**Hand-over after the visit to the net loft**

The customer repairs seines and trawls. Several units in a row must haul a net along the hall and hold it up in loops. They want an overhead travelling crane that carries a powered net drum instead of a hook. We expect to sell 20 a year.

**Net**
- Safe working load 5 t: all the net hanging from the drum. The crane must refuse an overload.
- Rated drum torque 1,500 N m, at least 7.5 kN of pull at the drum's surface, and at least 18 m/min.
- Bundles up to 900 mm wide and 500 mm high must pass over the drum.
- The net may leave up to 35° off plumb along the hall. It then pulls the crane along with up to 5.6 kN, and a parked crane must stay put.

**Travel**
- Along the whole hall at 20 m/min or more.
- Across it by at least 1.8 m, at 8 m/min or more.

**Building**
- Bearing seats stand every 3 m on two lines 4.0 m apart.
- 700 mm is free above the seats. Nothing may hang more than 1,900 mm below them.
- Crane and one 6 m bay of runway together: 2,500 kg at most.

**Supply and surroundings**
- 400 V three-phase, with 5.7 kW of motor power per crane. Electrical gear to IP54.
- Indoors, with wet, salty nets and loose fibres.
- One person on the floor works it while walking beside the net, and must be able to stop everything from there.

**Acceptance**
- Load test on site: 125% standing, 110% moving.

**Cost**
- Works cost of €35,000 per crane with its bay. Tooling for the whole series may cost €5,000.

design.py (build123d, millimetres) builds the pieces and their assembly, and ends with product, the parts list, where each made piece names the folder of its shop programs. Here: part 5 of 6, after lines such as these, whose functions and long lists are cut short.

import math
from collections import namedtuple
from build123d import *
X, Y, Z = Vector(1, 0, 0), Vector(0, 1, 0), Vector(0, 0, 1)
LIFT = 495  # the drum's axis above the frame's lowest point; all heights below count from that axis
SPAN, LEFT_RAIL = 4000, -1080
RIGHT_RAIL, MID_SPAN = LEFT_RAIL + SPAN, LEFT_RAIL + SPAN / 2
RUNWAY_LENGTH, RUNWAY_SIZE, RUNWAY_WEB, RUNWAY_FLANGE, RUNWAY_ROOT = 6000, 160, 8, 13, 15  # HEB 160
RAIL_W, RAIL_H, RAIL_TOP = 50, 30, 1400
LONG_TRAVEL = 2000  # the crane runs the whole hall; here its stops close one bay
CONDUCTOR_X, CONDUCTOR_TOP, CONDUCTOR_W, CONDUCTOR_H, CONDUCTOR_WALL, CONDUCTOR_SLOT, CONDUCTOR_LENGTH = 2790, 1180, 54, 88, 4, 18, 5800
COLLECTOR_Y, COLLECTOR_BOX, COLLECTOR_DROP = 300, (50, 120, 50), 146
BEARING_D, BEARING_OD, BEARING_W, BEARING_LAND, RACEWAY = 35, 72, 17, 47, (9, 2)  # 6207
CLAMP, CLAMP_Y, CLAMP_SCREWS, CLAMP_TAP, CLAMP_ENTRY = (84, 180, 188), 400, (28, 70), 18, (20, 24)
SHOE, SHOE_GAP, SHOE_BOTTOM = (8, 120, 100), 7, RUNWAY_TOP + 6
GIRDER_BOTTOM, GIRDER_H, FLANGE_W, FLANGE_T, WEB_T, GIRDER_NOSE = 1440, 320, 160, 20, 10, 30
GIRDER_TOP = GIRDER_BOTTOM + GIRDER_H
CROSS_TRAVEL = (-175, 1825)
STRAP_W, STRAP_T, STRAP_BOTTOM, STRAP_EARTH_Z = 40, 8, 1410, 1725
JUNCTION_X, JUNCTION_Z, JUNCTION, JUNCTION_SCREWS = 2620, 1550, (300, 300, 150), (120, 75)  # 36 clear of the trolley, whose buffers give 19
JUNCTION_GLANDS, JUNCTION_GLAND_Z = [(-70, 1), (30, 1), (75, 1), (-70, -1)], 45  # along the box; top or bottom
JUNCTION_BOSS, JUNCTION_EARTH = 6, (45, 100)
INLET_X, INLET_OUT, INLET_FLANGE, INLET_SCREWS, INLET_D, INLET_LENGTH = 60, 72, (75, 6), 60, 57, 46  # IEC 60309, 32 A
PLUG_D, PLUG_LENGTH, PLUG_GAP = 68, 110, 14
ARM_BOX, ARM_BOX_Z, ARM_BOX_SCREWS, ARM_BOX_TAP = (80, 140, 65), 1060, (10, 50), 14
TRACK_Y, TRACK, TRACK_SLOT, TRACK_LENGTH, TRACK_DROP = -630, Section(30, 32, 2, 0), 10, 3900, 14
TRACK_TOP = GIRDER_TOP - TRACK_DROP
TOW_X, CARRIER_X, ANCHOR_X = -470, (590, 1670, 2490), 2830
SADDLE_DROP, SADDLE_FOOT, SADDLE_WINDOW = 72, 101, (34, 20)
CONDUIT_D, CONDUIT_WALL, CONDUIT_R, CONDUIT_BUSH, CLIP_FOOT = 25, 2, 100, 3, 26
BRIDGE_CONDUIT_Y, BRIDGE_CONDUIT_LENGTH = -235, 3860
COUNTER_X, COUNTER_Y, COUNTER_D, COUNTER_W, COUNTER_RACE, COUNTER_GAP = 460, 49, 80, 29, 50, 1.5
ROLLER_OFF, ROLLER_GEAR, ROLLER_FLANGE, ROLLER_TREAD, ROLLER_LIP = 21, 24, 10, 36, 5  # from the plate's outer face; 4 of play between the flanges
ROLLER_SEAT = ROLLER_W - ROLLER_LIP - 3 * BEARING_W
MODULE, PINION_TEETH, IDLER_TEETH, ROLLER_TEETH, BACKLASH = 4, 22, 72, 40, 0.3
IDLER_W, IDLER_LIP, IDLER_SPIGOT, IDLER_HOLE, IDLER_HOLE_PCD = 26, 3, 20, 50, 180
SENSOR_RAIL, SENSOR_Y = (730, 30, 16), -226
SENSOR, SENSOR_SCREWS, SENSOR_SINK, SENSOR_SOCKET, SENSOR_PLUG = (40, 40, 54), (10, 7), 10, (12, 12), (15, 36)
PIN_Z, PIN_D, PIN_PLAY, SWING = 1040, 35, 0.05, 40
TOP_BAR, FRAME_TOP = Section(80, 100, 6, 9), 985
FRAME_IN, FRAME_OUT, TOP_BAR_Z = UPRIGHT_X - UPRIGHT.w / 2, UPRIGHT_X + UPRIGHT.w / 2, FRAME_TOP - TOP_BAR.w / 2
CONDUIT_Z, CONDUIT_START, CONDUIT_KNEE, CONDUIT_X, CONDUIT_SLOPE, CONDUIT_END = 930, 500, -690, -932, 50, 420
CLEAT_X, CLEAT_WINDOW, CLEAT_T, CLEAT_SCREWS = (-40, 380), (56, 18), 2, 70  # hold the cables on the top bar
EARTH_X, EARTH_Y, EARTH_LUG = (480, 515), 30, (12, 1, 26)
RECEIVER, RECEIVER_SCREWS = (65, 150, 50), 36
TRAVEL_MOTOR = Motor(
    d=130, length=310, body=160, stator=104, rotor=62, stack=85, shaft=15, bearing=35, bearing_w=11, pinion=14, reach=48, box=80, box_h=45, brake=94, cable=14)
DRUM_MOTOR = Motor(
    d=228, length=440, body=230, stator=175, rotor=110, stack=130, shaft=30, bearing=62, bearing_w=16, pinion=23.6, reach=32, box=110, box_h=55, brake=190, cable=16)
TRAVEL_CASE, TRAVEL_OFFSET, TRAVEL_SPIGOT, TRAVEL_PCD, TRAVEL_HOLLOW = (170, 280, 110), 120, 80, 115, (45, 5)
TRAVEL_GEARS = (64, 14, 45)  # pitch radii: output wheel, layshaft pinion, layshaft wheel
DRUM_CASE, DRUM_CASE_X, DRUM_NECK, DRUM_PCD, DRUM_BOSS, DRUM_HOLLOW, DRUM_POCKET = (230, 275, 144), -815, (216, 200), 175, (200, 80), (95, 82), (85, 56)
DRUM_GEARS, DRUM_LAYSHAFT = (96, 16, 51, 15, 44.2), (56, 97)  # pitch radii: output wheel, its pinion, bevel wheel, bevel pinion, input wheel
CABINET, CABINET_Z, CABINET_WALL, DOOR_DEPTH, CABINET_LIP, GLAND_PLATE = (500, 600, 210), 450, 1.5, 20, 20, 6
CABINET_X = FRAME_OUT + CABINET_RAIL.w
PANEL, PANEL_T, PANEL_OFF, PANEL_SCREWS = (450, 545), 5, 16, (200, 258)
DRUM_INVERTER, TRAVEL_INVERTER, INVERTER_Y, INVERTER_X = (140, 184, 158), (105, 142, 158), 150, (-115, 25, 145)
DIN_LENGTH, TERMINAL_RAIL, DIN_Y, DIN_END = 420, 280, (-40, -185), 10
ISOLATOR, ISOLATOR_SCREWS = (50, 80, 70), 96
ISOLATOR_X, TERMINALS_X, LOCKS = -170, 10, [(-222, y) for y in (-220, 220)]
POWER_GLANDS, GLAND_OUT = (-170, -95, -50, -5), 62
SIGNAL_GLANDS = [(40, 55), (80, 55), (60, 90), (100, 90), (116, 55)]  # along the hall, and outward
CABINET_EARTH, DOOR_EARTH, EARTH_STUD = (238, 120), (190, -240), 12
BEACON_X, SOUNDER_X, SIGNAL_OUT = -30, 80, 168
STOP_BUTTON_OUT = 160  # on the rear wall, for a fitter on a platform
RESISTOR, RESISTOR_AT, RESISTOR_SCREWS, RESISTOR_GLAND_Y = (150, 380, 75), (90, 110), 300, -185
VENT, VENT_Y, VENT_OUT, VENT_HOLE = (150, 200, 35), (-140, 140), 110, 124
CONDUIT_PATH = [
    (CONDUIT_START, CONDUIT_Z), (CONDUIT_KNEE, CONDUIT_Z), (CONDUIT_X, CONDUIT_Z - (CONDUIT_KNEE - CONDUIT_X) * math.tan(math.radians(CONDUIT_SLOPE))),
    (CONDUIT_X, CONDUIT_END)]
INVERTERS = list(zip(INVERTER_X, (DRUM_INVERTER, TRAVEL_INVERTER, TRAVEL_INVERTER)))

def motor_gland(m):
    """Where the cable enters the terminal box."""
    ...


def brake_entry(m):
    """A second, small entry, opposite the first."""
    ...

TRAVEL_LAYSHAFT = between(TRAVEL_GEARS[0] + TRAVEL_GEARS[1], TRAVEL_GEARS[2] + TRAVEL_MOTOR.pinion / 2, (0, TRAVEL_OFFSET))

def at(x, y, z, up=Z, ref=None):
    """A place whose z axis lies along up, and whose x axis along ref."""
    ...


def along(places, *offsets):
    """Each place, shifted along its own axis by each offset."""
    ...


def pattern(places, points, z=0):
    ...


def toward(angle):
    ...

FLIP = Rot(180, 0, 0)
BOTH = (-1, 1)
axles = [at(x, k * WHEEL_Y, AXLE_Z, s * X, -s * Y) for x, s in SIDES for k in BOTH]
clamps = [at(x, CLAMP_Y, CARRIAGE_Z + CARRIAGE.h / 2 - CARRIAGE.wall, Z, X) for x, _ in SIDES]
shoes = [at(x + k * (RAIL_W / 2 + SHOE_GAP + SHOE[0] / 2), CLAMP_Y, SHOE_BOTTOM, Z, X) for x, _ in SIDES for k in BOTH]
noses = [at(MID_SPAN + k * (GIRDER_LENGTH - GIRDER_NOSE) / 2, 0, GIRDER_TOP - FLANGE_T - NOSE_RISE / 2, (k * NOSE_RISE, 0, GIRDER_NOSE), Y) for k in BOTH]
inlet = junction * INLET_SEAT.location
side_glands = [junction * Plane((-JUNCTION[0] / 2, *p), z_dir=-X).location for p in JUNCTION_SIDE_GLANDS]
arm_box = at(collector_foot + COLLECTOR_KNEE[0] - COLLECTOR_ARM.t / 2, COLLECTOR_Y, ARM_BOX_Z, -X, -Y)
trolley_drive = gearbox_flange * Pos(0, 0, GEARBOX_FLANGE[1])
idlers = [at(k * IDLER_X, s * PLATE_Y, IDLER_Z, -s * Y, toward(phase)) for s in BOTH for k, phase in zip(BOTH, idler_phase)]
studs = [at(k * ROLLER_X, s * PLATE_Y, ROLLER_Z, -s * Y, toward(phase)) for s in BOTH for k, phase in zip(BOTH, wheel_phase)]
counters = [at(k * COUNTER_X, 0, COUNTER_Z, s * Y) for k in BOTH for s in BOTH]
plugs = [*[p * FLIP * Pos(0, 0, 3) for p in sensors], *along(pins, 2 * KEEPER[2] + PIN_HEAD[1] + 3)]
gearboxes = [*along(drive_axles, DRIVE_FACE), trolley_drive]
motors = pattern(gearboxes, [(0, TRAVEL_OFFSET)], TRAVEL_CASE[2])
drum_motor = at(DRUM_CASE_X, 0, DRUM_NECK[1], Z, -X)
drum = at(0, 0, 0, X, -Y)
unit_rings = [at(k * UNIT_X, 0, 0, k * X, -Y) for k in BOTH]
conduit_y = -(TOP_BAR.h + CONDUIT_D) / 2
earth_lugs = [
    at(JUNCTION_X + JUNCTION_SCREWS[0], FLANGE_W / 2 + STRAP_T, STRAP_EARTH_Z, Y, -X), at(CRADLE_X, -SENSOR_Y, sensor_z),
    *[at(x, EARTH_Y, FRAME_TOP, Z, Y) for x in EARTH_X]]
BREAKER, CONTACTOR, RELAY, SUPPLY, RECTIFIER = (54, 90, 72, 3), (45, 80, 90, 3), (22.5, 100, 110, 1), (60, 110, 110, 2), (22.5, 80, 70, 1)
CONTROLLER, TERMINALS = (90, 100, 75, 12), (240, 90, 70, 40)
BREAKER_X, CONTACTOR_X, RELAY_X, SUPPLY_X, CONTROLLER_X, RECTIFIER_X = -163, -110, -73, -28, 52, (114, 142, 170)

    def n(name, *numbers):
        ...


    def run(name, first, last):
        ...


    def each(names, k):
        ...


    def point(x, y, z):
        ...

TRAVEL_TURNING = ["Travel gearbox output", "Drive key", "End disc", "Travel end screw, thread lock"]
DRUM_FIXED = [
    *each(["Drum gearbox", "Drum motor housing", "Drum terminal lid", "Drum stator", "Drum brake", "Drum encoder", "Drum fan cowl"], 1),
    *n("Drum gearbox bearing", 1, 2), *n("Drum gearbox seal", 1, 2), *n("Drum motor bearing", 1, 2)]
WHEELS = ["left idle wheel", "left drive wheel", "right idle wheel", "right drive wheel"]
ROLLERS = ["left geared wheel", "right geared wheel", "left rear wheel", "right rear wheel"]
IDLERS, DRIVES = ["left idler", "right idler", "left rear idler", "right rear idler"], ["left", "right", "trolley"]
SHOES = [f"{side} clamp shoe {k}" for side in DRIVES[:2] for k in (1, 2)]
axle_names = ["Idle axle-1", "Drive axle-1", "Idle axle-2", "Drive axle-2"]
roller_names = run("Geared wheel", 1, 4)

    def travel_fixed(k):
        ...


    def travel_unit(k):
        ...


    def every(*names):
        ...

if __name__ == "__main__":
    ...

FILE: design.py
    COUNT = {
        2: [
            "Runway beam", "Rail", "Runway flag", "Girder end plate", "Box strap", "Carriage beam", "Joint plate", "Joint shim", "Rail clamp", "Torque post",
            "Travel torque arm", "Travel arm bush", "Travel arm bolt, thread lock", "Collector arm screw, thread lock", "Collector screw, thread lock",
            "Limit flag", "Pinion", "Pinion key", "Stay bolt", "Spacer bar", "Hanger tube", "Hanger plate", "Hanger bar", "Hanger bush", "Hanger ball",
            "Cradle beam", "Cradle tie", "Top bar cap", "Upright", "Upright cap", "Swing pin", "Pin keeper", "Bearing plate", "Knee cheek", "Cabinet rail",
            "Net guide", "Guide edge", "Receiver screw, thread lock", "Drum hub", "Drum flange", "Flange rim", "Drum sleeve", "Drum shim",
            "Flange bearing housing", "Flange bearing inner ring", "Door lock", "Travel inverter", "Terminal rail screw", "Small sealing washer",
            "Resistor screw", "Resistor fan", "Counter axle", "Sensor screw, thread lock", "Sensor bracket", "Tow screw, thread lock", "Cable cleat",
            "Nose plate", "Gear hood"],
        3: ["Clip screw, thread lock", "Brake rectifier", "Cable carrier"],
        4: [
            "Runway stop", "Runway stop rib", "Conductor bar", "Trolley stop", "Carriage cap", "Bridge buffer", "Joint gusset", "Flag screw, thread lock",
            "Track clip", "Junction box screw, thread lock", "Lid screw", "Inlet screw", "Buffer pad", "Trolley buffer", "Drop stop",
            "Gearbox screw, thread lock", "Flange screw, thread lock", "Wheel stud", "Stud disc", "Stud screw, thread lock", "Bearing spacer", "Idler stud",
            "Idler disc", "Idler screw, thread lock", "Stay washer", "Stay nut", "Spacer screw, thread lock", "Hanger screw, thread lock", "Cradle post",
            "Cradle pad", "Cradle shim", "Post cap", "Frame lug", "Keeper screw, thread lock", "Bearing set screw, thread lock", "Drum key",
            "Drum arm screw, thread lock", "Cabinet screw", "Cabinet nut", "Panel screw, thread lock", "Drum disc", "Counter roller race",
            "Counter screw, thread lock", "Bracket screw, thread lock", "Switch nut", "Cleat screw, thread lock",
            "Boxing plate"],
        5: ["Conductor bracket", "Conductor clamp", "Conductor screw, thread lock", "Festoon arm", "Track clamp", "Clip bolt", "Clip nut"],
        6: ["Tray screw, thread lock"],
        8: [
            "Clamp screw, thread lock", "Travel arm screw, thread lock", "Cradle gusset", "Guide spacer", "Guide screw, thread lock", "Bearing washer",
            "Bearing bolt, thread lock"],
        12: ["Joint washer", "Joint bolt, thread lock", "Device screw"], 15: ["Festoon screw, thread lock"], 16: ["Cradle screw, thread lock"]}
    COUNT = {name: count for count, names in COUNT.items() for name in names}

    bodies = {
        "runway": every("Runway beam"),
        "bridge": [
            *every(
                "Bottom flange", "Girder web", "Top flange", "Girder end plate", "Trolley stop", "Box strap", "Carriage beam", "Carriage cap", "Bridge buffer",
                "Joint plate", "Joint gusset", "Joint shim", "Joint washer", "Joint bolt, thread lock", "Rail clamp", "Clamp screw, thread lock", "Torque post",
                "Travel torque arm", "Travel arm screw, thread lock", "Travel arm bush", "Travel arm bolt, thread lock", "Limit flag",
                "Flag screw, thread lock", "Festoon arm", "Festoon screw, thread lock", "Festoon track", "Track clamp", "Track clip", "Cable anchor",
                "Bridge conduit", "Junction box", "Junction box screw, thread lock", "Junction box lid", "Lid screw", "Supply inlet", "Inlet screw",
                "Supply plug", "Collector arm", "Collector arm screw, thread lock", "Collector terminal box", "Collector screw, thread lock",
                "Terminal rail screw", "Clip bolt", "Clip nut", "Nose plate", "Boxing plate"),
            *run("Bearing housing", 1, 8), *run("Housing screw, thread lock", 1, 32), *run("Bearing outer ring", 1, 8), *run("Bore ring", 9, 12),
            *travel_fixed(1), *travel_fixed(2), *n("Travel shaft cover", 1, 2), *n("Conduit bush", 1, 2), *run("Conduit clip", 1, 5),
            *run("Sealing washer", 1, 4), "Earth lug-1", "Earth screw-1", "Terminal rail-2", "Terminal block-2", *run("Power gland", 4, 7),
            *n("Signal gland", 7, 8), *n("Limit switch", 3, 4), *run("Switch bolt", 5, 8), *n("Sensor plug", 3, 4)],
        "trolley": [
            *every(
                "Front plate", "Rear plate", "Buffer pad", "Trolley buffer", "Drop stop", "Gearbox flange", "Gearbox screw, thread lock",
                "Flange screw, thread lock", "Wheel stud", "Stud disc", "Stud screw, thread lock", "Bearing spacer", "Idler stud", "Idler disc",
                "Idler screw, thread lock", "Stay bolt", "Stay washer", "Stay nut", "Spacer bar", "Spacer screw, thread lock", "Hanger tube", "Hanger plate",
                "Hanger bar", "Hanger screw, thread lock", "Hanger bush", "Cradle beam", "Cradle post", "Cradle tie", "Cradle pad", "Cradle shim",
                "Cradle gusset", "Post cap", "Cradle screw, thread lock", "Sensor rail", "Sensor screw, thread lock", "Sensor bracket",
                "Bracket screw, thread lock", "Switch nut", "Tow arm", "Tow screw, thread lock", "Counter axle", "Counter roller race",
                "Counter screw, thread lock", "Gear hood", "Gear tray", "Tray screw, thread lock"),
            *run("Bearing inner ring", 9, 20), *run("Shaft ring", 9, 20), "Bearing housing-9", *run("Housing screw, thread lock", 33, 36),
            "Bearing outer ring-21", "Earth lug-2", "Earth screw-2", *travel_fixed(3), "Travel shaft cover-3", *n("Limit switch", 1, 2),
            *run("Switch bolt", 1, 4), *n("Sensor plug", 1, 2)],
        "frame": [
            *every(
                "Top bar", "Top bar cap", "Upright", "Upright cap", "Bottom tie", "Frame lug", "Swing pin", "Pin keeper", "Keeper screw, thread lock",
                "Hanger ball", "Bearing plate", "Knee cheek", "Knee shelf", "Knee sole", "Reaction lug", "Reaction pin", "Cabinet rail", "Net guide",
                "Guide edge", "Guide spacer", "Guide screw, thread lock", "Motor conduit", "Radio receiver", "Receiver screw, thread lock",
                "Flange bearing housing", "Bearing washer", "Bearing bolt, thread lock", "Clip screw, thread lock", "Cable cleat", "Cleat screw, thread lock",
                "Drum shaft cover", "Drum torque arm", "Drum arm screw, thread lock", "Drum arm bush", "Drum arm bolt, thread lock", "Cabinet",
                "Cabinet screw", "Cabinet nut", "Cabinet door", "Door lock", "Isolator plate", "Isolator nut", "Isolator handle", "Mounting plate",
                "Panel screw, thread lock", "Drum inverter", "Travel inverter", "DIN rail", "Terminal rail", "Device screw", "Circuit breaker",
                "Main contactor", "Safety relay", "Power supply", "Crane controller", "Brake rectifier", "Isolator switch", "Terminal block",
                "Drum cable gland", "Beacon", "Sounder", "Stop button", "Resistor housing", "Braking resistor", "Resistor fan", "Small sealing washer",
                "Resistor screw", "Filter fan", "Outlet filter"),
            *DRUM_FIXED, "End disc-4", *run("Spacer ring", 6, 9), *n("Sensor plug", 5, 6), *n("Conduit bush", 3, 4), *run("Conduit clip", 6, 8),
            *run("Sealing washer", 5, 8), *n("Earth lug", 3, 4), *n("Earth screw", 3, 4), *run("Power gland", 1, 3), *run("Signal gland", 1, 6)],
        "drum": every(
            "Drum tube", "Drum cover", "Drum disc", "Drum hub", "Drum flange", "Flange rim", "Drum shaft", "Drum key", "Drum sleeve", "Drum shim", "Drive sleeve",
            "Flange bearing inner ring", "Bearing set screw, thread lock", "Drum gearbox output", "Drum end disc", "Drum end screw, thread lock"),
        "drum layshaft": ["Drum layshaft-1"], "bevel shaft": ["Bevel pinion shaft-1"], "drum rotor": ["Drum rotor-1"],
        **{
            name: [
                f"Travel wheel-{k}", axle_names[k - 1], f"Wheel key-{k}", *n("Bearing inner ring", 2 * k - 1, 2 * k), *n("Shaft ring", 2 * k - 1, 2 * k),
                f"Spacer ring-{k}", *each(TRAVEL_TURNING, k // 2) * (k % 2 == 0)]
            for k, name in enumerate(WHEELS, 1)},
        **{name: [roller_names[k - 1], *n("Bearing outer ring", 7 + 2 * k, 8 + 2 * k), f"Bore ring-{k}"] for k, name in enumerate(ROLLERS, 1)},
        **{name: [f"Idler gear-{k}", f"Bearing outer ring-{16 + k}", f"Bore ring-{4 + k}"] for k, name in enumerate(IDLERS, 1)},
        "pinion": [*every("Pinion shaft", "Pinion", "Pinion key"), "Bearing inner ring-21", "Spacer ring-5", *n("Shaft ring", 21, 22), *each(TRAVEL_TURNING, 3)],
        **{name: [f"Clamp shoe-{k}"] for k, name in enumerate(SHOES, 1)},
        "collector": ["Collector-1", *each(["Tow pin", "Tow pin screw, thread lock"], 2)],
        **{f"{name} {part}": [f"Travel {part}-{k}"] for k, name in enumerate(DRIVES, 1) for part in ("layshaft", "rotor")},
        **{f"carrier {k}": [f"Cable carrier-{k}"] for k in (1, 2, 3)},
        "tow carrier": every("Tow carrier", "Tow pin", "Tow pin screw, thread lock"),
        **{f"counter roller {k}": [f"Counter roller-{k}"] for k in (1, 2, 3, 4)},
    }

    def joined(how, firsts, seconds):
        return [[a, seconds[k * len(seconds) // len(firsts)], how] for k, a in enumerate(firsts)]

    def weld(first, second):
        """Fillet welds (MAG); copies of the first piece are shared out in turn among those of the second."""
        return joined("weld", every(first), every(second))

    # Weld beads are left out; inner rings and bushes, whose grip lies in their own tolerance, are drawn line to line
    joins = [
        *weld("Rail", "Runway beam"), *weld("Runway stop", "Runway beam"), *weld("Runway stop rib", "Runway beam"), *weld("Runway stop rib", "Runway stop"),
        *joined("weld", every("Conductor bracket", "Runway flag"), ["Runway beam-2"]),
        *joined("clamp", every("Conductor clamp"), ["Conductor housing-1"]),
        *weld("Girder web", "Bottom flange"), *weld("Top flange", "Girder web"), *weld("Girder end plate", "Girder web"),
        *weld("Girder end plate", "Bottom flange"),
        *weld("Nose plate", "Girder web"), *weld("Nose plate", "Top flange"), *weld("Nose plate", "Girder end plate"),
        *weld("Boxing plate", "Bottom flange"), *weld("Boxing plate", "Top flange"), *weld("Boxing plate", "Girder end plate"),
        *weld("Boxing plate", "Nose plate"),
        *weld("Trolley stop", "Girder web"), *weld("Trolley stop", "Bottom flange"), *weld("Box strap", "Top flange"), *weld("Box strap", "Bottom flange"),
        *weld("Carriage cap", "Carriage beam"), *weld("Joint plate", "Carriage beam"), *weld("Joint gusset", "Carriage beam"),
        *weld("Joint gusset", "Joint plate"), *weld("Torque post", "Carriage beam"),
        *joined("press", run("Conduit bush", 1, 4), ["Bridge conduit-1", "Motor conduit-1"]),
        *joined("press", run("Bearing inner ring", 1, 8), axle_names), ["Bearing inner ring-21", "Pinion shaft-1", "press"],
        *joined("press", run("Bearing outer ring", 9, 16), roller_names), *joined("press", run("Bearing inner ring", 9, 16), every("Wheel stud")),
        *joined("press", run("Bearing outer ring", 17, 20), run("Idler gear", 1, 4)), *joined("press", run("Bearing inner ring", 17, 20), every("Idler stud")),
        *joined("press", every("Travel arm bush"), every("Travel torque arm")), ["Drum arm bush-1", "Drum torque arm-1", "press"],
        *joined("press", every("Hanger bush"), every("Hanger plate")),
        *joined("press", every("Counter roller race"), every("Counter axle")),
        *joined("snap", run("Travel shaft cover", 1, 3), run("Travel gearbox", 1, 3)), ["Drum shaft cover-1", "Drum gearbox-1", "snap"],
        *joined("clamp", every("Track clamp", "Track clip", "Cable anchor"), ["Festoon track-1"]), *joined("clamp", run("Conduit clip", 1, 5), ["Bridge conduit-1"]),
        *joined("clamp", run("Conduit clip", 6, 8), ["Motor conduit-1"]),
        *joined("weld", every("Buffer pad"), ["Front plate-1", "Rear plate-1"]), *weld("Hanger plate", "Hanger tube"),
        *weld("Hanger bar", "Hanger plate"), *joined("weld", every("Drop stop"), ["Front plate-1", "Rear plate-1"]),
        *joined("weld", every("Gear hood"), ["Front plate-1", "Rear plate-1"]),
        *joined("weld", every("Cradle post"), 2 * every("Cradle beam")), *weld("Cradle post", "Cradle tie"), *weld("Cradle pad", "Cradle post"),
        *weld("Post cap", "Cradle post"), *weld("Cradle gusset", "Cradle post"), *weld("Cradle gusset", "Cradle pad"),
        *weld("Upright", "Top bar"), *weld("Upright", "Bottom tie"), *weld("Upright cap", "Upright"), *weld("Top bar cap", "Top bar"),
        *weld("Frame lug", "Top bar"), *weld("Bearing plate", "Upright"),
        *joined("weld", every("Knee cheek", "Knee shelf"), ["Upright-1"]), *weld("Knee cheek", "Knee shelf"), *weld("Knee cheek", "Knee sole"),
        *weld("Reaction lug", "Knee shelf"), *weld("Reaction pin", "Reaction lug"), *joined("weld", every("Cabinet rail"), ["Upright-2"]),
        *weld("Guide edge", "Net guide"), *weld("Guide spacer", "Net guide"),
        *weld("Drum disc", "Drum hub"), *weld("Drum disc", "Drum tube"), *weld("Drum flange", "Drum hub"), *weld("Drum flange", "Drum tube"),
        *weld("Flange rim", "Drum flange"), ["Drum cover-1", "Drum tube-1", "glue"],
        *joined("clamp", every("Circuit breaker", "Main contactor", "Safety relay", "Power supply", "Crane controller", "Brake rectifier"), ["DIN rail-1"]),
        *joined("clamp", n("Terminal block", 1, 2), n("Terminal rail", 1, 2)),
        *joined("clamp", every("Filter fan", "Outlet filter"), ["Cabinet-1"]),
    ]

    def hinge(name, on, place):
        return {"name": name, "type": "hinge", "on": on, "moves": name, "at": list(place.position), "axis": list(Plane(place).z_dir)}

    def share(x):
        """The part of the trolley's travel that a cable carrier makes."""
        return round((ANCHOR_X - x) / (ANCHOR_X - TOW_X), 3)

    carried_by, outputs = ["bridge", "bridge", "trolley"], [WHEELS[1], WHEELS[3], "pinion"]
    joint_list = [  # the bridge rests on its rails by its weight, between its wheels' flanges
        {
            "name": "long travel", "type": "slide", "on": "runway", "moves": "bridge", "at": point(MID_SPAN, 0, RAIL_TOP), "axis": [0, 1, 0],
            "range": [-LONG_TRAVEL, LONG_TRAVEL], "lifts_off": True},
        {
            "name": "cross travel", "type": "slide", "on": "bridge", "moves": "trolley", "at": point(0, 0, GIRDER_BOTTOM + FLANGE_T), "axis": [1, 0, 0],
            "range": list(CROSS_TRAVEL)},
        {
            "name": "swing", "type": "hinge", "on": "trolley", "moves": "frame", "at": point(0, 0, PIN_Z), "axis": [1, 0, 0], "range": [-SWING, SWING],
            "holds_by": "load"},
        hinge("drum", "frame", drum), hinge("drum layshaft", "frame", at(DRUM_CASE_X, -DRUM_LAYSHAFT[0], DRUM_LAYSHAFT[1], X)),
        hinge("bevel shaft", "frame", at(DRUM_CASE_X, -DRUM_LAYSHAFT[0], DRUM_NECK[1] - 40)), hinge("drum rotor", "frame", drum_motor),
        *[hinge(name, "bridge", place) for name, place in zip(WHEELS, axles)],
        *[hinge(name, "trolley", place) for name, place in zip(ROLLERS, along(studs, ROLLER_OFF + ROLLER_SEAT + 1.5 * BEARING_W))],
        *[hinge(name, "trolley", place) for name, place in zip(IDLERS, along(idlers, ROLLER_OFF + IDLER_W / 2))],
        *[hinge(f"counter roller {k}", "trolley", place) for k, place in enumerate(along(counters, COUNTER_Y + COUNTER_W / 2), 1)],
        hinge("pinion", "trolley", trolley_drive * FLIP),
        *[hinge(f"{name} layshaft", on, place) for name, on, place in zip(DRIVES, carried_by, pattern(gearboxes, [TRAVEL_LAYSHAFT], TRAVEL_CASE[2] / 2))],
        *[hinge(f"{name} rotor", on, place) for name, on, place in zip(DRIVES, carried_by, motors)],
        *[
            {
                "name": f"carrier {k}", "type": "slide", "on": "bridge", "moves": f"carrier {k}", "at": point(x, TRACK_Y, TRACK_TOP - TRACK.h),
                "axis": [1, 0, 0], "range": [share(x) * end for end in CROSS_TRAVEL]}
            for k, x in enumerate(CARRIER_X, 1)],
        {
            "name": "tow", "type": "slide", "on": "bridge", "moves": "tow carrier", "at": point(TOW_X, TRACK_Y, TRACK_TOP - TRACK.h), "axis": [1, 0, 0],
            "range": list(CROSS_TRAVEL)},
        {
            "name": "collector", "type": "slide", "on": "runway", "moves": "collector", "at": point(CONDUCTOR_X, COLLECTOR_Y, CONDUCTOR_TOP - CONDUCTOR_H),
            "axis": [0, 1, 0], "range": [-LONG_TRAVEL, LONG_TRAVEL]},
        *[
            {
                "name": name, "type": "slide", "on": "bridge", "moves": name, "at": list((place * Pos(0, 0, SHOE[2])).position), "axis": [(-1) ** k, 0, 0],
                "range": [0, SHOE_GAP], "holds_by": [f"Clamp shoe-{k + 1}", f"Rail clamp-{k // 2 + 1}"]}
            for k, (name, place) in enumerate(zip(SHOES, shoes))],
    ]

    couples = [
        *[
            {"follows": name, "drive": "long travel", "between": [f"Travel wheel-{k}", f"Rail-{(k + 1) // 2}"], "friction": True}
            for k, name in enumerate(WHEELS, 1)],
        {"follows": ROLLERS[0], "drive": "cross travel", "between": [roller_names[0], "Bottom flange-1"], "friction": True},
        {"follows": IDLERS[0], "drive": ROLLERS[0], "ratio": -ROLLER_TEETH / IDLER_TEETH, "between": ["Idler gear-1", "Geared wheel-1"]},
        {"follows": "pinion", "drive": IDLERS[0], "ratio": -IDLER_TEETH / PINION_TEETH, "between": ["Pinion-1", "Idler gear-1"]},
        *[  # the rear hinges point the other way
            {"follows": IDLERS[k], "drive": "pinion", "ratio": way * PINION_TEETH / IDLER_TEETH, "between": [f"Idler gear-{k + 1}", f"Pinion-{k // 2 + 1}"]}
            for k, way in ((1, -1), (2, 1), (3, 1))],
        *[{"follows": ROLLERS[k], "drive": IDLERS[k], "ratio": -IDLER_TEETH / ROLLER_TEETH, "between": [roller_names[k], f"Idler gear-{k + 1}"]} for k in (1, 2, 3)],
        *[
            {
                "follows": f"{name} layshaft",
                "drive": output,
                "ratio": (1 if output == "pinion" else -1) * TRAVEL_GEARS[0] / TRAVEL_GEARS[1],
                "between": [f"Travel layshaft-{k}", f"Travel gearbox output-{k}"],
                "unit": True}
            for k, (name, output) in enumerate(zip(DRIVES, outputs), 1)],
        *[
            {
                "follows": f"{name} rotor", "drive": f"{name} layshaft", "ratio": -2 * TRAVEL_GEARS[2] / TRAVEL_MOTOR.pinion,
                "between": [f"Travel rotor-{k}", f"Travel layshaft-{k}"], "unit": True}
            for k, name in enumerate(DRIVES, 1)],
        {
            "follows": "drum layshaft", "drive": "drum", "ratio": -DRUM_GEARS[0] / DRUM_GEARS[1], "between": ["Drum layshaft-1", "Drum gearbox output-1"],
            "unit": True},
        {
            "follows": "bevel shaft", "drive": "drum layshaft", "ratio": DRUM_GEARS[2] / DRUM_GEARS[3], "between": ["Bevel pinion shaft-1", "Drum layshaft-1"],
            "unit": True},
        {
            "follows": "drum rotor", "drive": "bevel shaft", "ratio": -2 * DRUM_GEARS[4] / DRUM_MOTOR.pinion,
            "between": ["Drum rotor-1", "Bevel pinion shaft-1"], "unit": True},
        *[{"follows": f"carrier {k}", "drive": "cross travel", "ratio": share(x), "cable": True} for k, x in enumerate(CARRIER_X, 1)],
    ]

    # Rails: 400 V three-phase and earth, fused at 32 A in the hall's board, from the conductor line (60 A) through collector, terminal box, plug, junction box
    #        and festoon (4G6) to the isolator, the 20 A breaker and the main contactor;
    #        24 V, 5 A, from the isolating power supply, for controller, safety relay, contactor coil, receiver, load pins, limit switches, encoders, beacon,
    #        sounder and fans.
    # Drum motor (4 kW, 8.3 A, 15 A peak), its brake and encoder: drum inverter and rectifier 1, hybrid cable (4G2.5 and pairs) through the motor conduit.
    # Trolley motor (0.55 kW, 1.6 A), its brake and encoder: travel inverter 1 and rectifier 2, hybrid cable (4G1.5 and pairs) past the swing axis.
    # Both carriage motors, brakes and encoders: travel inverter 2 and rectifier 3, second festoon cable, junction box, one hybrid cable each.
    # Each rail clamp (0.33 A) is fed from its motor's brake terminals; it opens with the brake, and closes a second after it.
    # The three inverters share their DC link, so that all brake into the drum inverter's chopper and the resistor (2.4 kW while net is paid out).
    # The motors' thermal contacts share their cables, and trip their inverters; the resistor's contact and fans share its cable, and go to the controller.
    # The controller reads the receiver, both load pins and the four limit switches, each on its own input, and commands the inverters over their bus.
    # The bridge's switches reach it through the junction box and pairs of the second festoon cable; the others have their own cables to the terminals.
    # Earth: the fourth core of each power cable; leads from the terminals to cabinet and door, from the cabinet to frame and trolley, and from the junction box to the bridge.
    # The operator's stop button is on the radio transmitter
    # The cabinet's stop button and the receiver's stop relay open the safety relay, which drops the main contactor: all drives lose power, and all brakes close by their springs.

    def cable(d, *through, finish="black rubber"):
        return {"d": d, "finish": finish, "through": [[body, point(x, y, z), list(Vector(way).normalized())] for body, x, y, z, way in through]}

    def mouth_of(body, place, way=1):
        mouth = Plane(place)
        return body, mouth.origin.X, mouth.origin.Y, mouth.origin.Z - LIFT, mouth.z_dir * way

    def gland_of(body, place, m, way):
        return mouth_of(body, place * Plane(motor_gland(m), z_dir=X).location, way)

    def brake_of(k):
        return mouth_of("bridge", motors[k] * Plane(brake_entry(TRAVEL_MOTOR), z_dir=-X).location)

    def plug_of(body, k):
        return mouth_of(body, plugs[k] * Pos(0, 0, SENSOR_PLUG[1]))

    box_y, terminal_half = FLANGE_W / 2 + STRAP_T + JUNCTION_GLAND_Z, TERMINALS[1] / 2
    cabinet_floor, saddle_z, bar_top = CABINET_Z - CABINET[1] / 2, TRACK_TOP - SADDLE_DROP, FRAME_TOP + CLEAT_WINDOW[1] / 2

    def from_junction(k):
        x, s = JUNCTION_GLANDS[k]
        return [("bridge", JUNCTION_X + x, box_y, JUNCTION_Z + s * z, s * Z) for z in (terminal_half, JUNCTION[1] / 2 + 30)]

    def into_junction(k):
        """Through a side gland, and down to its terminal."""
        _, x, y, z, way = mouth_of("bridge", side_glands[k], -1)
        return [("bridge", x + 30, y, z, way), ("bridge", x - 10, y, z, way), ("bridge", x - 45 - 20 * k, box_y, JUNCTION_Z + terminal_half, -Z)]

    def to_cabinet(x, y, gland, out=GLAND_OUT, half=terminal_half, low=45):
        """Down behind the cabinet, round beneath it, and up through a gland to its terminal."""
        gland_x = CABINET_X + out
        return [
            ("frame", x, y, 830, -Z), ("frame", x, y, 130, -Z), ("frame", (x + gland_x) / 2 + 8, (y + gland) / 2, low, (gland_x - x, gland - y, 0)),
            ("frame", gland_x, gland, cabinet_floor - 30, Z), ("frame", gland_x, gland, cabinet_floor + 10, Z),
            ("frame", min(gland_x, CABINET_X + GLAND_OUT + 6), gland, CABINET_Z + DIN_Y[1] - half, Z)]

    def on_top_bar(y, first, rise=0):
        """Under the cleats, from the first one on."""
        return [("frame", x, y, bar_top + rise, X) for x in (first - 25, CLEAT_X[1] + 25)]

    def earth(*through):
        return cable(5, *through, finish=EARTH)

    def lug_of(body, k, way):
        return mouth_of(body, earth_lugs[k] * Plane((EARTH_LUG[2], 0, 3.5), z_dir=X).location, way)

    def festoon(lane):
        y, points = TRACK_Y + lane, []
        for body, x in [*[(f"carrier {k}", CARRIER_X[k - 1]) for k in (3, 2, 1)], ("tow carrier", TOW_X)]:
            points += [(body, x + 130, y, saddle_z - 80, (-1, 0, 1.5))] * (x < CARRIER_X[2]) + [
                (body, x + 30, y, saddle_z, -X), (body, x - 30, y, saddle_z, -X)] + [(body, x - 130, y, saddle_z - 80, (-1, 0, -1.5))] * (x > TOW_X)
        return [
            ("bridge", 2780 - 3 * lane, 20, GIRDER_TOP + 65, (1, -1, 0)), ("bridge", 2940 - lane, -400, saddle_z + 60, (0, -1, -0.4)),
            ("bridge", 2940 - lane, TRACK_Y + 80, saddle_z, -Y), ("bridge", ANCHOR_X + 30, y, saddle_z, -X), ("bridge", ANCHOR_X - 30, y, saddle_z, -X),
            ("bridge", ANCHOR_X - 130, y, saddle_z - 45, -X), *points, ("trolley", TOW_X - 110, y + 30, saddle_z - 90, (0, 0.4, -1)),
            ("trolley", -450, -440 + lane, 1370, (1, 0.8, -1.2)), ("trolley", -325 - lane, -290, 1160, (0.2, 0.7, -1)), ("trolley", -315 - lane, -150, 1070, Y),
            *on_top_bar(lane + 12, CLEAT_X[0]), ("frame", 550, lane - 120, bar_top - 6, (1, -1.2, -0.2))]

    conduit_line = Wire(FilletPolyline(*CONDUIT_PATH[::-1], radius=CONDUIT_R).edges())
    conduit_points = [conduit_line.positions([0])[0], *[e.position_at(1) for e in conduit_line.order_edges()]]
    conduit_ways = [Z, Z, toward(CONDUIT_SLOPE), toward(CONDUIT_SLOPE), X, X]
    bridge_conduit = [("bridge", MID_SPAN + k * BRIDGE_CONDUIT_LENGTH / 2, BRIDGE_CONDUIT_Y, GIRDER_TOP - CONDUIT_D / 2, -X) for k in (1, -1)]

    def wire(d, *through, finish="black plastic"):
        """Inside the cabinet: along the hall, up, out from the mounting plate, and the heading in the same order."""
        return cable(
            d, *[("frame", CABINET_X + PANEL_OFF + PANEL_T + out, x, CABINET_Z + y, (way[2], way[0], way[1])) for x, y, out, way in through], finish=finish)

    UP, DOWN, OUT, IN = (0, 1, 0), (0, -1, 0), (0, 0, 1), (0, 0, -1)
    CONTROL, EARTH, PAIR = "blue plastic", "#9cb82a plastic", (-6, 6)

    def clamp_on(x, device, side, way, rail=0):
        return x, DIN_Y[rail] + side * 0.375 * device[1], device[2] - 18, way

    def under_inverter(k, shift, way, out=125):
        x, size = INVERTERS[k]
        return x + shift, INVERTER_Y - size[1] / 2, out, way

    signal_out, signal_floor = SIGNAL_OUT - PANEL_OFF - PANEL_T, -CABINET[1] / 2
    arm_box_ends = [mouth_of("bridge", arm_box * Plane((0, s * (ARM_BOX[1] / 2 + 24), ARM_BOX[2] / 2 - 5), z_dir=s * Y).location, -s) for s in BOTH[::-1]]
    clamp_entries = [mouth_of("bridge", p * Pos(0, 0, CLAMP_ENTRY[1]), -1) for p in clamps]
    earth_stud, door_out = (*CABINET_EARTH, EARTH_STUD - PANEL_OFF - PANEL_T), CABINET[2] + DOOR_DEPTH - EARTH_STUD - PANEL_OFF - PANEL_T
    resistor_out = RESISTOR_AT[1] - PANEL_OFF - PANEL_T
    cables = [
        # The collector's lead loops close under its arm, above the cabinet's swing
        cable(
            14, arm_box_ends[1], ("bridge", 2675, COLLECTOR_Y - 60, 910, (0.3, -1, 0)), ("collector", 2745, COLLECTOR_Y - 150, 980, (0.8, 0, 1)),
            ("collector", CONDUCTOR_X, COLLECTOR_Y - COLLECTOR_BOX[1] / 2, CONDUCTOR_TOP - COLLECTOR_DROP + 25, Y)),
        cable(14, mouth_of("bridge", inlet * Pos(0, 0, PLUG_GAP + PLUG_LENGTH)), ("bridge", 2675, 230, 1215, (0, 1, -0.1)), arm_box_ends[0]),
        cable(14, mouth_of("bridge", inlet * Pos(0, 0, -20), -1), ("bridge", JUNCTION_X + INLET_X, box_y + 8, JUNCTION_Z - terminal_half, Z)),
        cable(14, *from_junction(2), *festoon(-8), *to_cabinet(645, -285, POWER_GLANDS[0], half=ISOLATOR[1] / 2)),
        cable(14, *from_junction(1), *festoon(8), *to_cabinet(668, -285, POWER_GLANDS[1])),
        cable(
            TRAVEL_MOTOR.cable, *from_junction(3), ("bridge", 2545, 330, 1215, Y), ("bridge", 2530, 770, 1225, Y), ("bridge", 2595, 850, 1250, (1, 0, 0.5)),
            gland_of("bridge", motors[1], TRAVEL_MOTOR, -1)),
        cable(
            TRAVEL_MOTOR.cable, *from_junction(0), ("bridge", 2630, -20, GIRDER_TOP + 60, (1, -1, 0)), ("bridge", 2840, -100, GIRDER_TOP + 50, (1, 0, -0.2)),
            ("bridge", 2915, -170, GIRDER_TOP + 15, (0, -1, -0.3)), *bridge_conduit, ("bridge", LEFT_RAIL, -160, 1735, Y),
            ("bridge", LEFT_RAIL + 30, 280, 1640, (0.5, 1, -0.1)), ("bridge", -850, 500, 1430, (0.2, 0.2, -1)), gland_of("bridge", motors[0], TRAVEL_MOTOR, -1)),
        cable(
            7, brake_of(0), ("bridge", -810, 790, 1370, Z), ("bridge", -840, 740, 1580, (-0.4, -1, 0.8)), ("bridge", LEFT_RAIL + 45, CLAMP_Y + 50, 1675, (-1, -1, 0)),
            clamp_entries[0]),
        cable(
            7, brake_of(1), ("bridge", 2650, 570, 1370, Z), ("bridge", 2740, 520, 1600, (1, -0.5, 1)), ("bridge", RIGHT_RAIL - 55, CLAMP_Y + 25, 1675, (1, -0.5, 0)),
            clamp_entries[1]),
        cable(
            5, plug_of("bridge", 2), ("bridge", 2990, -290, 1570, Y), ("bridge", 2990, 100, 1570, Y), ("bridge", 2985, 160, 1625, (-0.6, 0.1, 1)),
            ("bridge", 2920, 163, 1645, -X), *into_junction(0)),
        cable(5, plug_of("bridge", 3), ("bridge", 2992, 280, 1610, (-0.3, -1, 0.8)), ("bridge", 2920, 205, 1645, (-1, -0.3, 0)), *into_junction(1)),
        cable(
            TRAVEL_MOTOR.cable, gland_of("trolley", motors[2], TRAVEL_MOTOR, 1), ("trolley", 150, -319, 1450, -Z), ("trolley", 150, -297, 1135, -Z),
            ("trolley", 150, -225, 1065, Y), ("trolley", 150, -160, 1065, Y), *on_top_bar(-11, CLEAT_X[1]), ("frame", 545, -146, bar_top - 6, (1, -1.2, -0.2)),
            *to_cabinet(668, -262, POWER_GLANDS[2])),
        cable(
            DRUM_MOTOR.cable, gland_of("frame", drum_motor, DRUM_MOTOR, 1), ("frame", CONDUIT_X - 22, -105, 325, (0, 0.6, 1)),
            *[("frame", p.X, conduit_y, p.Y, way) for p, way in zip(conduit_points, conduit_ways)], ("frame", 610, -150, 915, (0.5, -1, -0.2)),
            *to_cabinet(645, -262, POWER_GLANDS[3])),
        cable(
            5, plug_of("trolley", 0), ("trolley", -245, -200, 1592, X), ("trolley", 330, -200, 1592, X), ("trolley", 400, -205, 1540, -Z),
            ("trolley", 335, -205, 1180, -Z), ("trolley", 300, -130, 1060, (-0.1, 1, -0.5)), *on_top_bar(-22, CLEAT_X[1], 5.5),
            ("frame", 540, -165, bar_top, (1, -1.2, -0.2)), *to_cabinet(676, -240, *SIGNAL_GLANDS[2], low=20)),
        cable(
            5, plug_of("trolley", 1), ("trolley", 325, -222, 1594, X), ("trolley", 400, -222, 1540, -Z), ("trolley", 335, -215, 1180, -Z),
            ("trolley", 308, -130, 1052, (-0.1, 1, -0.5)), *on_top_bar(-22, CLEAT_X[1]), ("frame", 540, -165, bar_top - 6, (1, -1.2, -0.2)),
            *to_cabinet(666, -240, *SIGNAL_GLANDS[3], low=10)),
        cable(
            5, plug_of("frame", 4), ("frame", -350, -22, bar_top - 4, X), *on_top_bar(-22, CLEAT_X[0], -5.5), ("frame", 540, -165, bar_top - 12, (1, -1.2, -0.2)),
            *to_cabinet(656, -240, *SIGNAL_GLANDS[0], low=30)),
        cable(5, plug_of("frame", 5), ("frame", 730, 70, 1010, (0, 1, -0.6)), *to_cabinet(672, 242, *SIGNAL_GLANDS[4])),
        earth(
            ("bridge", JUNCTION_X + JUNCTION_EARTH[0], FLANGE_W / 2 + STRAP_T + JUNCTION_EARTH[1], JUNCTION_Z + JUNCTION[1] / 2 + EARTH_STUD, Z),
            ("bridge", JUNCTION_X + 50, 112, 1740, (0.1, -1, -0.3)), lug_of("bridge", 0, -1)),
        earth(
            lug_of("trolley", 1, 1), ("trolley", 320, -SENSOR_Y, 1500, -Z), ("trolley", 340, 200, 1150, (0.2, -0.1, -1)),
            ("frame", 440, 110, 1000, (1, 0, -0.3)), lug_of("frame", 2, -1)),
        earth(
            lug_of("frame", 3, 1), ("frame", 580, 130, 920, (1, 1.2, -1)), ("frame", 625, 255, 740, (0, 0.1, -1)), ("frame", 630, 255, 630, -Z),
            ("frame", CABINET_X - EARTH_STUD, CABINET_EARTH[0], CABINET_Z + CABINET_EARTH[1], X)),

        cable(
            6, ("frame", RECEIVER[0] / 2, 75, 870, X), ("frame", 200, 56, TOP_BAR_Z, X), ("frame", 560, 56, TOP_BAR_Z, X),
            ("frame", 645, 170, 930, (0.2, 1, -0.4)), *to_cabinet(656, 242, *SIGNAL_GLANDS[1], low=30)),
        wire(7, (ISOLATOR_X, DIN_Y[1] + ISOLATOR[1] / 2, 30, UP), (BREAKER_X, DIN_Y[0] - BREAKER[1] / 2, 30, UP)),
        wire(
            7, (BREAKER_X, DIN_Y[0] + BREAKER[1] / 2, 30, UP), ((BREAKER_X + CONTACTOR_X) / 2, 35, 30, (1, 0, 0)),
            (CONTACTOR_X, DIN_Y[0] + CONTACTOR[1] / 2, 30, DOWN)),
        *[
            wire(
                6, clamp_on(CONTACTOR_X + 15 * (k - 1), CONTACTOR, -1, OUT), (INVERTER_X[k] * 0.5 - 60, -25, 150, (0.6 * k, 1, 0)),
                under_inverter(k, -25, UP, 145))
            for k in range(3)],
        *[wire(6, under_inverter(k, 25, DOWN), (x, -80, 135, DOWN), clamp_on(x, TERMINALS, 1, IN, 1)) for k, x in enumerate((-65, 58, 93))],
        *[wire(4, clamp_on(x, TERMINALS, 1, OUT, 1), (x, -80, 148, UP), under_inverter(k, 0, UP, 145), finish=CONTROL) for k, x in enumerate((-95, 35, 78))],
        wire(
            5, (TERMINALS_X + TERMINALS[0] / 2, DIN_Y[1] + 15, 20, (1, 0, 0)), (190, -110, 20, (0.5, 1, 0)), (228, 0, 22, UP), (*earth_stud, IN), finish=EARTH),
        wire(5, clamp_on(TERMINALS_X + 112, TERMINALS, -1, OUT, 1), (150, -265, 120, (0.5, 0, 1)), (*DOOR_EARTH, door_out, OUT), finish=EARTH),
        wire(6, clamp_on(BREAKER_X, BREAKER, 1, OUT), (-90, 15, 130, (1, 0, 0)), clamp_on(SUPPLY_X + 15, SUPPLY, 1, IN)),
        wire(3, clamp_on(SUPPLY_X - 15, SUPPLY, -1, OUT), (RELAY_X + 15, -80, 112, (-1, 0, 0)), clamp_on(RELAY_X, RELAY, -1, IN), finish=CONTROL),
        wire(3, clamp_on(RELAY_X, RELAY, 1, OUT), (RELAY_X - 12, -5, 106, (-1, 0, 0)), clamp_on(CONTACTOR_X + 15, CONTACTOR, 1, IN), finish=CONTROL),
        *[
            wire(
                3, clamp_on(TERMINALS_X + 105 + lane, TERMINALS, 1, OUT, 1), (150 + lane, -90, 118, (0.2, 1, 0.3)),
                (CABINET[0] / 2 - 45, -lane, STOP_BUTTON_OUT - PANEL_OFF - PANEL_T, (1, 0, 0)), finish=CONTROL)
            for lane in PAIR],
        *[
            wire(d, (x, DIN_Y[0] - device[1] / 2, 30, DOWN), (x, DIN_Y[1] + terminal_half, 30, DOWN), finish=CONTROL)
            for d, x, device in ((3, RELAY_X, RELAY), (3, SUPPLY_X, SUPPLY), (8, CONTROLLER_X, CONTROLLER))],
        *[
            wire(4, (CONTROLLER_X + 30 * (k - 1), DIN_Y[0] + CONTROLLER[1] / 2, 48, UP), *route, under_inverter(k, shift, UP, 70), finish=CONTROL)
            for k, (shift, route) in enumerate(((45, [(-25, 32, 60, (-1, 0, 0))]), (20, []), (-30, [])))],
        *[  # the DC link
            wire(6, (a + 25, INVERTER_Y + first[1] / 2, 125, UP), ((a + b) / 2, 272, 125, (1, 0, 0)), (b - 25, INVERTER_Y + second[1] / 2, 125, DOWN))
            for (a, first), (b, second) in zip(INVERTERS, INVERTERS[1:])],
        *[
            wire(3, clamp_on(x + 4 + lane, TERMINALS, -1, OUT, 1), (x + lane, signal_floor + 12, signal_out, DOWN), finish=CONTROL)
            for x in (BEACON_X, SOUNDER_X) for lane in PAIR],
        *[
            wire(
                3, (TERMINALS_X + TERMINALS[0] / 2, DIN_Y[1], 42 + lane, (1, 0, 0)), (CABINET[0] / 2 - 46, VENT_Y[0] - 58, 42 + lane, (1, 0, 0)), finish=CONTROL)
            for lane in PAIR],
        *[wire(3, under_inverter(k, 40, DOWN, 100), (x, DIN_Y[0] + RECTIFIER[1] / 2, 40, DOWN)) for k, x in list(enumerate(RECTIFIER_X))[1:]],
        wire(3, under_inverter(0, 55, DOWN, 80), (20, 40, 85, (1, 0, 0)), (RECTIFIER_X[0], DIN_Y[0] + RECTIFIER[1] / 2, 40, DOWN)),
        *[wire(3, (x, DIN_Y[0] - RECTIFIER[1] / 2, 30, DOWN), (x / 2 + 40, DIN_Y[1] + terminal_half, 30, DOWN)) for x in RECTIFIER_X],
        wire(
            6, under_inverter(0, -55, DOWN, 110), (-205, -140, resistor_out, DOWN), (-CABINET[0] / 2 + 8, RESISTOR_GLAND_Y, resistor_out, (-1, 0, 0)),
            (-CABINET[0] / 2 - 27, RESISTOR_GLAND_Y, resistor_out, (-1, 0, 0)),
            (-CABINET[0] / 2 - RESISTOR[2] + 21, RESISTOR_AT[0] - RESISTOR[1] / 2 - 30, resistor_out, UP))]

    def put(copies, way=None, travel=60, **more):
        return {
            "put": [copies] if isinstance(copies, str) else copies, **({"from": list(Vector(way).normalized()), "travel": travel} if way is not None else {}),
            **more}

    def sub(name, steps, way=None, travel=60):
        """Built aside, then brought in."""
        return [{"group": name, "steps": steps}, put(f"@{name}", way, travel)]

    def in_turn(copies, ways, travel=60):
        return [put(copy, ways[k % len(ways)], travel) for k, copy in enumerate(copies)]

    def bearing(k):
        return [f"Bearing inner ring-{k}", f"Bearing outer ring-{k}"]

    def shaft_end(k, way):
        return [put(f"End disc-{k}", way, 20), put(f"Travel end screw, thread lock-{k}", way, 35), put(f"Travel shaft cover-{k}", way, 35)]

    def housing(h, b, way, travel, *ring):
        return [
            *sub(f"housing {h}", [put(f"Bearing housing-{h}"), put(bearing(b), -way, 30), *[put(copy, -way, 20) for copy in ring]], way, travel),
            put(run("Housing screw, thread lock", 4 * h - 3, 4 * h), way, 30)]

    def wheel_set(k, inward):
        return [
            put(f"Travel wheel-{k}", -Z, 200), *sub(f"axle {k}", [put(axle_names[k - 1]), put(f"Wheel key-{k}", -inward.X * Y, 20)], inward, 160),
            *housing(2 * k - 1, 2 * k - 1, inward, 190, f"Bore ring-{8 + k}"), put(f"Shaft ring-{2 * k - 1}", inward, 170), put(f"Spacer ring-{k}", -inward, 40),
            *housing(2 * k, 2 * k, -inward, 60), put(f"Shaft ring-{2 * k}", -inward, 30)]

    def carriage(k, inward):
        return sub(
            f"carriage {k}",
            [
                put(f"Carriage beam-{k}"), *in_turn(n("Carriage cap", 2 * k - 1, 2 * k), (-Y, Y)), put(f"Joint plate-{k}", inward),
                put(n("Joint gusset", 2 * k - 1, 2 * k), Z, 100), put(f"Torque post-{k}", inward), *in_turn(n("Bridge buffer", 2 * k - 1, 2 * k), (-Y, Y), 30),
                put([f"Rail clamp-{k}", *n("Clamp shoe", 2 * k - 1, 2 * k)], -Z, 260), put(run("Clamp screw, thread lock", 4 * k - 3, 4 * k), Z, 35),
                *wheel_set(2 * k - 1, inward), *wheel_set(2 * k, inward), put(f"Drive key-{k}", -inward.X * Y, 20),
                *sub(
                    f"travel drive {k}",
                    [
                        put(travel_unit(k)), *sub(f"torque arm {k}", [put(f"Travel torque arm-{k}"), put(f"Travel arm bush-{k}", inward, 30)], -inward, 30),
                        put(run("Travel arm screw, thread lock", 4 * k - 3, 4 * k), -inward, 30)],
                    inward, 150),
                put(f"Travel arm bolt, thread lock-{k}", inward, 50), *shaft_end(k, inward)],
            -inward, 100) + [
            put(f"Joint shim-{k}", Z, 300), put(run("Joint washer", 6 * k - 5, 6 * k), inward, 20),
            put(run("Joint bolt, thread lock", 6 * k - 5, 6 * k), inward, 50)]

    def roller(k, inward):
        return [
            put(f"Wheel stud-{k}", inward, 30), put(f"Stud disc-{k}", -inward, 20), put(f"Stud screw, thread lock-{k}", -inward, 50),
            *sub(
                f"trolley wheel {k}",
                [
                    put(roller_names[k - 1]), put(bearing(8 + 2 * k), -inward, 90), put(f"Bearing spacer-{k}", -inward, 70), put(bearing(7 + 2 * k), -inward, 60),
                    put(f"Bore ring-{k}", -inward, 40)],
                inward, 100),
            put(f"Shaft ring-{8 + k}", inward, 20)]

    def idler(k, inward):
        return [
            put(f"Idler stud-{k}", inward, 30), put(f"Idler disc-{k}", -inward, 20), put(f"Idler screw, thread lock-{k}", -inward, 35),
            *sub(f"idler {k}", [put(f"Idler gear-{k}"), put(bearing(16 + k), -inward, 30), put(f"Bore ring-{4 + k}", -inward, 20)], inward, 100),
            put(f"Shaft ring-{12 + k}", inward, 20)]

    def counter_axle(k):
        ends = [
            step
            for j, way in ((2 * k - 1, -Y), (2 * k, Y)) for step in (
                put(each(["Counter roller race", "Counter roller"], j), way, 90), put(f"Shaft ring-{16 + j}", way, 60))]
        return sub(f"counter axle {k}", [put(f"Counter axle-{k}"), *ends], Y)

    def trolley_side(name, k, inward):
        pair = (2 * k - 1, 2 * k)
        return [
            put(name), *in_turn(n("Buffer pad", *pair), (-X, X)), put(n("Drop stop", *pair), inward),
            put(f"Gear hood-{k}", inward), *in_turn(n("Trolley buffer", *pair), (-X, X), 30),
            *[step for part in (roller, idler) for j in pair for step in part(j, inward)]]

    def hanger(k):
        return sub(
            f"hanger {k}",
            [put(f"Hanger tube-{k}"), put(f"Hanger plate-{k}", -Z), put(f"Hanger bar-{k}", X if k == 1 else -X), put(each(["Hanger bush", "Hanger ball"], k), X, 30)], Y)

    def swing_pin(k):
        return [
            put(n("Spacer ring", 4 + 2 * k, 5 + 2 * k), -Y, 100), put(f"Swing pin-{k}", X, 80), put(f"Pin keeper-{k}", -Y, 100),
            put(n("Keeper screw, thread lock", 2 * k - 1, 2 * k), X, 25), put(f"Sensor plug-{4 + k}", X, 15)]

    girder = [
        put("Bottom flange-1"), put("Girder web-1", Z), put(every("Boxing plate"), Z), put("Top flange-1", Z), *in_turn(every("Girder end plate"), (-X, X)),
        *in_turn(every("Nose plate"), [Plane(nose).z_dir for nose in noses]),
        put(n("Trolley stop", 1, 2), -Y, 120), put(n("Trolley stop", 3, 4), Y, 120), put(every("Box strap"), Y)]
    cross_shaft_steps = [
        put("Pinion shaft-1"), put(every("Pinion key"), X, 20), put("Pinion-1", -Y, 200), put("Pinion-2", Y, 90), put("Shaft ring-21", -Y, 150),
        put("Drive key-3", X, 20)]
    front_side = [
        *trolley_side("Front plate-1", 1, Y),
        *sub("trolley drive", [put(travel_unit(3)), put("Gearbox flange-1", Y, 30), put(every("Gearbox screw, thread lock"), Y, 40)], -Y),
        put(every("Flange screw, thread lock"), -Y, 130), *sub("pinion", cross_shaft_steps, Y, 240), *shaft_end(3, -Y), put(every("Spacer bar"), Y),
        put(n("Spacer screw, thread lock", 1, 2), -Y, 45), *hanger(1), *hanger(2), put(n("Hanger screw, thread lock", 1, 2), -Y, 45), *counter_axle(1),
        *counter_axle(2), put(n("Counter screw, thread lock", 1, 3), -Y, 45), put(every("Stay bolt"), -Y, 330), put(n("Stay washer", 1, 2), -Y, 50),
        put(n("Stay nut", 1, 2), -Y, 50)]
    cradle = [
        put("Cradle beam-1"), put(n("Cradle post", 1, 3), Z, 150), put(every("Cradle tie"), X),
        *sub("cradle end", [put("Cradle beam-2"), put(n("Cradle post", 2, 4), Z, 150)], X), put(n("Cradle pad", 1, 2), Y), put(n("Cradle pad", 3, 4), -Y),
        *in_turn(every("Cradle gusset"), (-X, X)), put(every("Post cap"), Z)]
    festoon_track = [
        put("Festoon track-1"), *in_turn(["Track clamp-3", "Track clip-2", "Track clamp-2", "Track clip-1", "Track clamp-1"], [-X], TRACK_LENGTH),
        *in_turn(["Track clip-3", "Track clamp-4", "Track clip-4", "Track clamp-5"], [X], TRACK_LENGTH),
        *in_turn(["Cable carrier-1", "Tow carrier-1"], [-X], TRACK_LENGTH), *in_turn([*n("Cable carrier", 2, 3), "Cable anchor-1"], [X], TRACK_LENGTH)]
    bridge = [
        *sub("girder", girder), *carriage(1, X), *carriage(2, -X), put(n("Limit switch", 3, 4), X, 30), put(run("Switch bolt", 5, 8), X, 60),
        put(n("Sensor plug", 3, 4), Z, 15), *sub("front side", front_side, -Y, 400), *sub("rear side", trolley_side("Rear plate-1", 2, -Y), Y, 200),
        put(n("Stay washer", 3, 4), Y, 50), put(n("Stay nut", 3, 4), Y, 50), put([*n("Spacer screw, thread lock", 3, 4), *n("Hanger screw, thread lock", 3, 4)], Y, 45),
        put(n("Counter screw, thread lock", 2, 4), Y, 45), put("Spacer ring-5", Y, 40), *housing(9, 21, Y, 60), put("Shaft ring-22", Y, 30),
        put("Gear tray-1", -Z), put(every("Tray screw, thread lock"), -Z, 25),
        *sub("cradle", cradle, -Z, 500), put(every("Cradle shim"), Z, 350), put(run("Cradle screw, thread lock", 1, 8), -Y, 40),
        put(run("Cradle screw, thread lock", 9, 16), Y, 40), put("Sensor rail-1", Z, 200), put(every("Sensor screw, thread lock"), Z, 30),
        *[
            step
            for k in (1, 2) for step in sub(
                f"switch {k}",
                [
                    put(f"Sensor bracket-{k}"), put(f"Limit switch-{k}", Y, 30), put(n("Switch bolt", 2 * k - 1, 2 * k), Y, 60),
                    put(n("Switch nut", 2 * k - 1, 2 * k), -Y, 15)],
                -Y)],
        put(every("Bracket screw, thread lock"), -Y, 30), put(n("Sensor plug", 1, 2), -Z, 15),
        put(n("Earth lug", 2), Z, 20), put(n("Earth screw", 2), Z, 20), put(every("Limit flag"), Z, 150), put(every("Flag screw, thread lock"), Z, 30),
        put(every("Festoon arm"), Z), put(run("Festoon screw, thread lock", 1, 10), Z, 50), *sub("festoon", festoon_track, -Y, 200),
        put(run("Festoon screw, thread lock", 11, 15), Z, 50), put("Tow arm-1", -Y, 600), put(every("Tow screw, thread lock"), -Y, 30),
        put("Tow pin-1", -Z, 30), put("Tow pin screw, thread lock-1", -Z, 40), put("Bridge conduit-1", -X, 4000),
        *in_turn(n("Conduit bush", 1, 2), (-X, X), 20), put(run("Conduit clip", 1, 5), path=[[0, 0, -70], [0, -700, 0]]), put(every("Clip bolt"), -Z, 25),
        put(every("Clip nut"), Z, 40), put("Earth lug-1", Y, 20), put("Earth screw-1", Y, 20), put("Junction box-1", Y),
        put(run("Sealing washer", 1, 4), Y, 160), put(every("Junction box screw, thread lock"), Y, 160),
        *sub("terminals", [put("Terminal rail-2"), put("Terminal block-2", X, TERMINAL_RAIL)], Y, 160), put(every("Terminal rail screw"), Y, 160),
        put(run("Power gland", 4, 6), Z, 20), put("Power gland-7", -Z, 20), put(n("Signal gland", 7, 8), X, 15), put(every("Supply inlet", "Supply plug"), -Z, 30),
        put(every("Inlet screw"), -Z, 120), put("Junction box lid-1", Y), put(every("Lid screw"), Y, 25)]
    frame = [
        put("Top bar-1"), put("Upright-1", -Z), put("Bottom tie-1", X), put("Upright-2", X), put(every("Upright cap"), -Z),
        *in_turn(every("Top bar cap"), (-X, X)), put(every("Frame lug"), Z), *in_turn(every("Bearing plate"), (-X, X)), put(every("Knee cheek"), -X),
        put("Knee shelf-1", -X, 200), put("Knee sole-1", -X - Z), *sub("reaction lug", [put("Reaction lug-1"), put("Reaction pin-1", -X, 40)], -X, 120),
        put(every("Cabinet rail"), X)]
    drum_steps = [put("Drum tube-1")] + [
        step
        for k, way in ((1, -X), (2, X)) for step in (
            *sub(f"drum end {k}", [put(f"Drum hub-{k}"), put(f"Drum disc-{2 * k}", -way)], way, 210), put(f"Drum disc-{2 * k - 1}", way, 70),
            *sub(f"flange {k}", [put(f"Drum flange-{k}"), put(f"Flange rim-{k}", way)], way))] + [put("Drum cover-1", in_place="wound")]
    switchgear = [
        put("Mounting plate-1"), put(every("Drum inverter", "Travel inverter", "Isolator switch", "DIN rail", "Terminal rail"), X),
        put(every("Device screw"), X, 220),
        put(every("Circuit breaker", "Main contactor", "Safety relay", "Power supply", "Crane controller", "Brake rectifier", "Terminal block"), Y, DIN_LENGTH)]
    drum_unit = [
        *sub("frame", frame), *sub("drum", drum_steps, -Y, 500), *sub("shaft", [put("Drum shaft-1"), *in_turn(n("Drum key", 3, 4), (-Y, Y), 20)], -X, 1600),
        *in_turn(every("Drum sleeve", "Drum shim"), (-X, X), 340),
        *[
            step
            for k, way in ((1, -X), (2, X)) for step in (
                put(each(["Flange bearing housing", "Flange bearing inner ring"], k), way, 240), put(run("Bearing washer", 4 * k - 3, 4 * k), way, 60),
                put(run("Bearing bolt, thread lock", 4 * k - 3, 4 * k), way, 60),
                *[put(f"Bearing set screw, thread lock-{2 * k - 1 + j}", Plane(unit_rings[k - 1] * Rot(0, 0, a)).x_dir, 15) for j, a in enumerate((120, 240))],
                *sub(f"guide {k}", [put(f"Net guide-{k}"), put(f"Guide edge-{k}", Z, 100), put(run("Guide spacer", 4 * k - 3, 4 * k), way)], -way, 100),
                put(run("Guide screw, thread lock", 4 * k - 3, 4 * k), -way, 200))],
        put("Drive sleeve-1", -X, 170), *in_turn(n("Drum key", 1, 2), (-Y, Y), 20),
        *sub(
            "drum drive",
            [
                put([*DRUM_FIXED, *each(["Drum gearbox output", "Drum layshaft", "Bevel pinion shaft", "Drum rotor"], 1)]),
                *sub("drum torque arm", [put("Drum torque arm-1"), put("Drum arm bush-1", X, 40)], X, 30), put(every("Drum arm screw, thread lock"), X, 40)],
            -X, 180),
        put("End disc-4", -X, 20), put("Drum arm bolt, thread lock-1", -X, 35), put("Drum end disc-1", -X, 40),
        put("Drum end screw, thread lock-1", -X, 70), put("Drum shaft cover-1", -X, 20), put("Motor conduit-1", -Y, 200),
        *in_turn(n("Conduit bush", 3, 4), (X, -Z), 20), put(run("Conduit clip", 6, 8), -Y, 40), put(every("Clip screw, thread lock"), -Y, 25),
        put([*every("Cable cleat"), *n("Earth lug", 3, 4)], Z, 30), put([*every("Cleat screw, thread lock"), *n("Earth screw", 3, 4)], Z, 20),
        put("Radio receiver-1", Y), put(every("Receiver screw, thread lock"), Y, 25), put("Cabinet-1", X), put(run("Sealing washer", 5, 8), X, 220),
        put(every("Cabinet screw"), X, 220), *[put(n("Cabinet nut", *copies), path=[[-16, 0, 0], [0, 40 * k, 0]]) for k, copies in zip(BOTH, ((1, 2), (3, 4)))],
        put(every("Resistor housing", "Braking resistor", "Resistor fan"), -Y),
        *[put(every(name), path=[[0, 40, 0], [140, 0, 0]]) for name in ("Small sealing washer", "Resistor screw")], *sub("switchgear", switchgear, X, 240),
        put(every("Panel screw, thread lock"), X, 220), put([*run("Power gland", 1, 3), *run("Signal gland", 1, 5), *every("Drum cable gland", "Beacon", "Sounder")], -Z),
        put("Signal gland-6", -Y, 20), put(every("Filter fan", "Outlet filter", "Stop button"), Y),
        *sub(
            "door", [put("Cabinet door-1"), put(every("Door lock", "Isolator plate"), X, 30), put("Isolator nut-1", -X, 30), put("Isolator handle-1", X, 30)], X)]
    conductor_line = [
        put(every("Conductor housing", "Conductor bar")), *in_turn(n("Conductor clamp", 3, 2, 1), [-Y], RUNWAY_LENGTH),
        *in_turn(n("Conductor clamp", 4, 5), [Y], RUNWAY_LENGTH), put("Collector-1", Y, RUNWAY_LENGTH), put("Feed box-1", Y), put("Conductor end cap-1", -Y)]
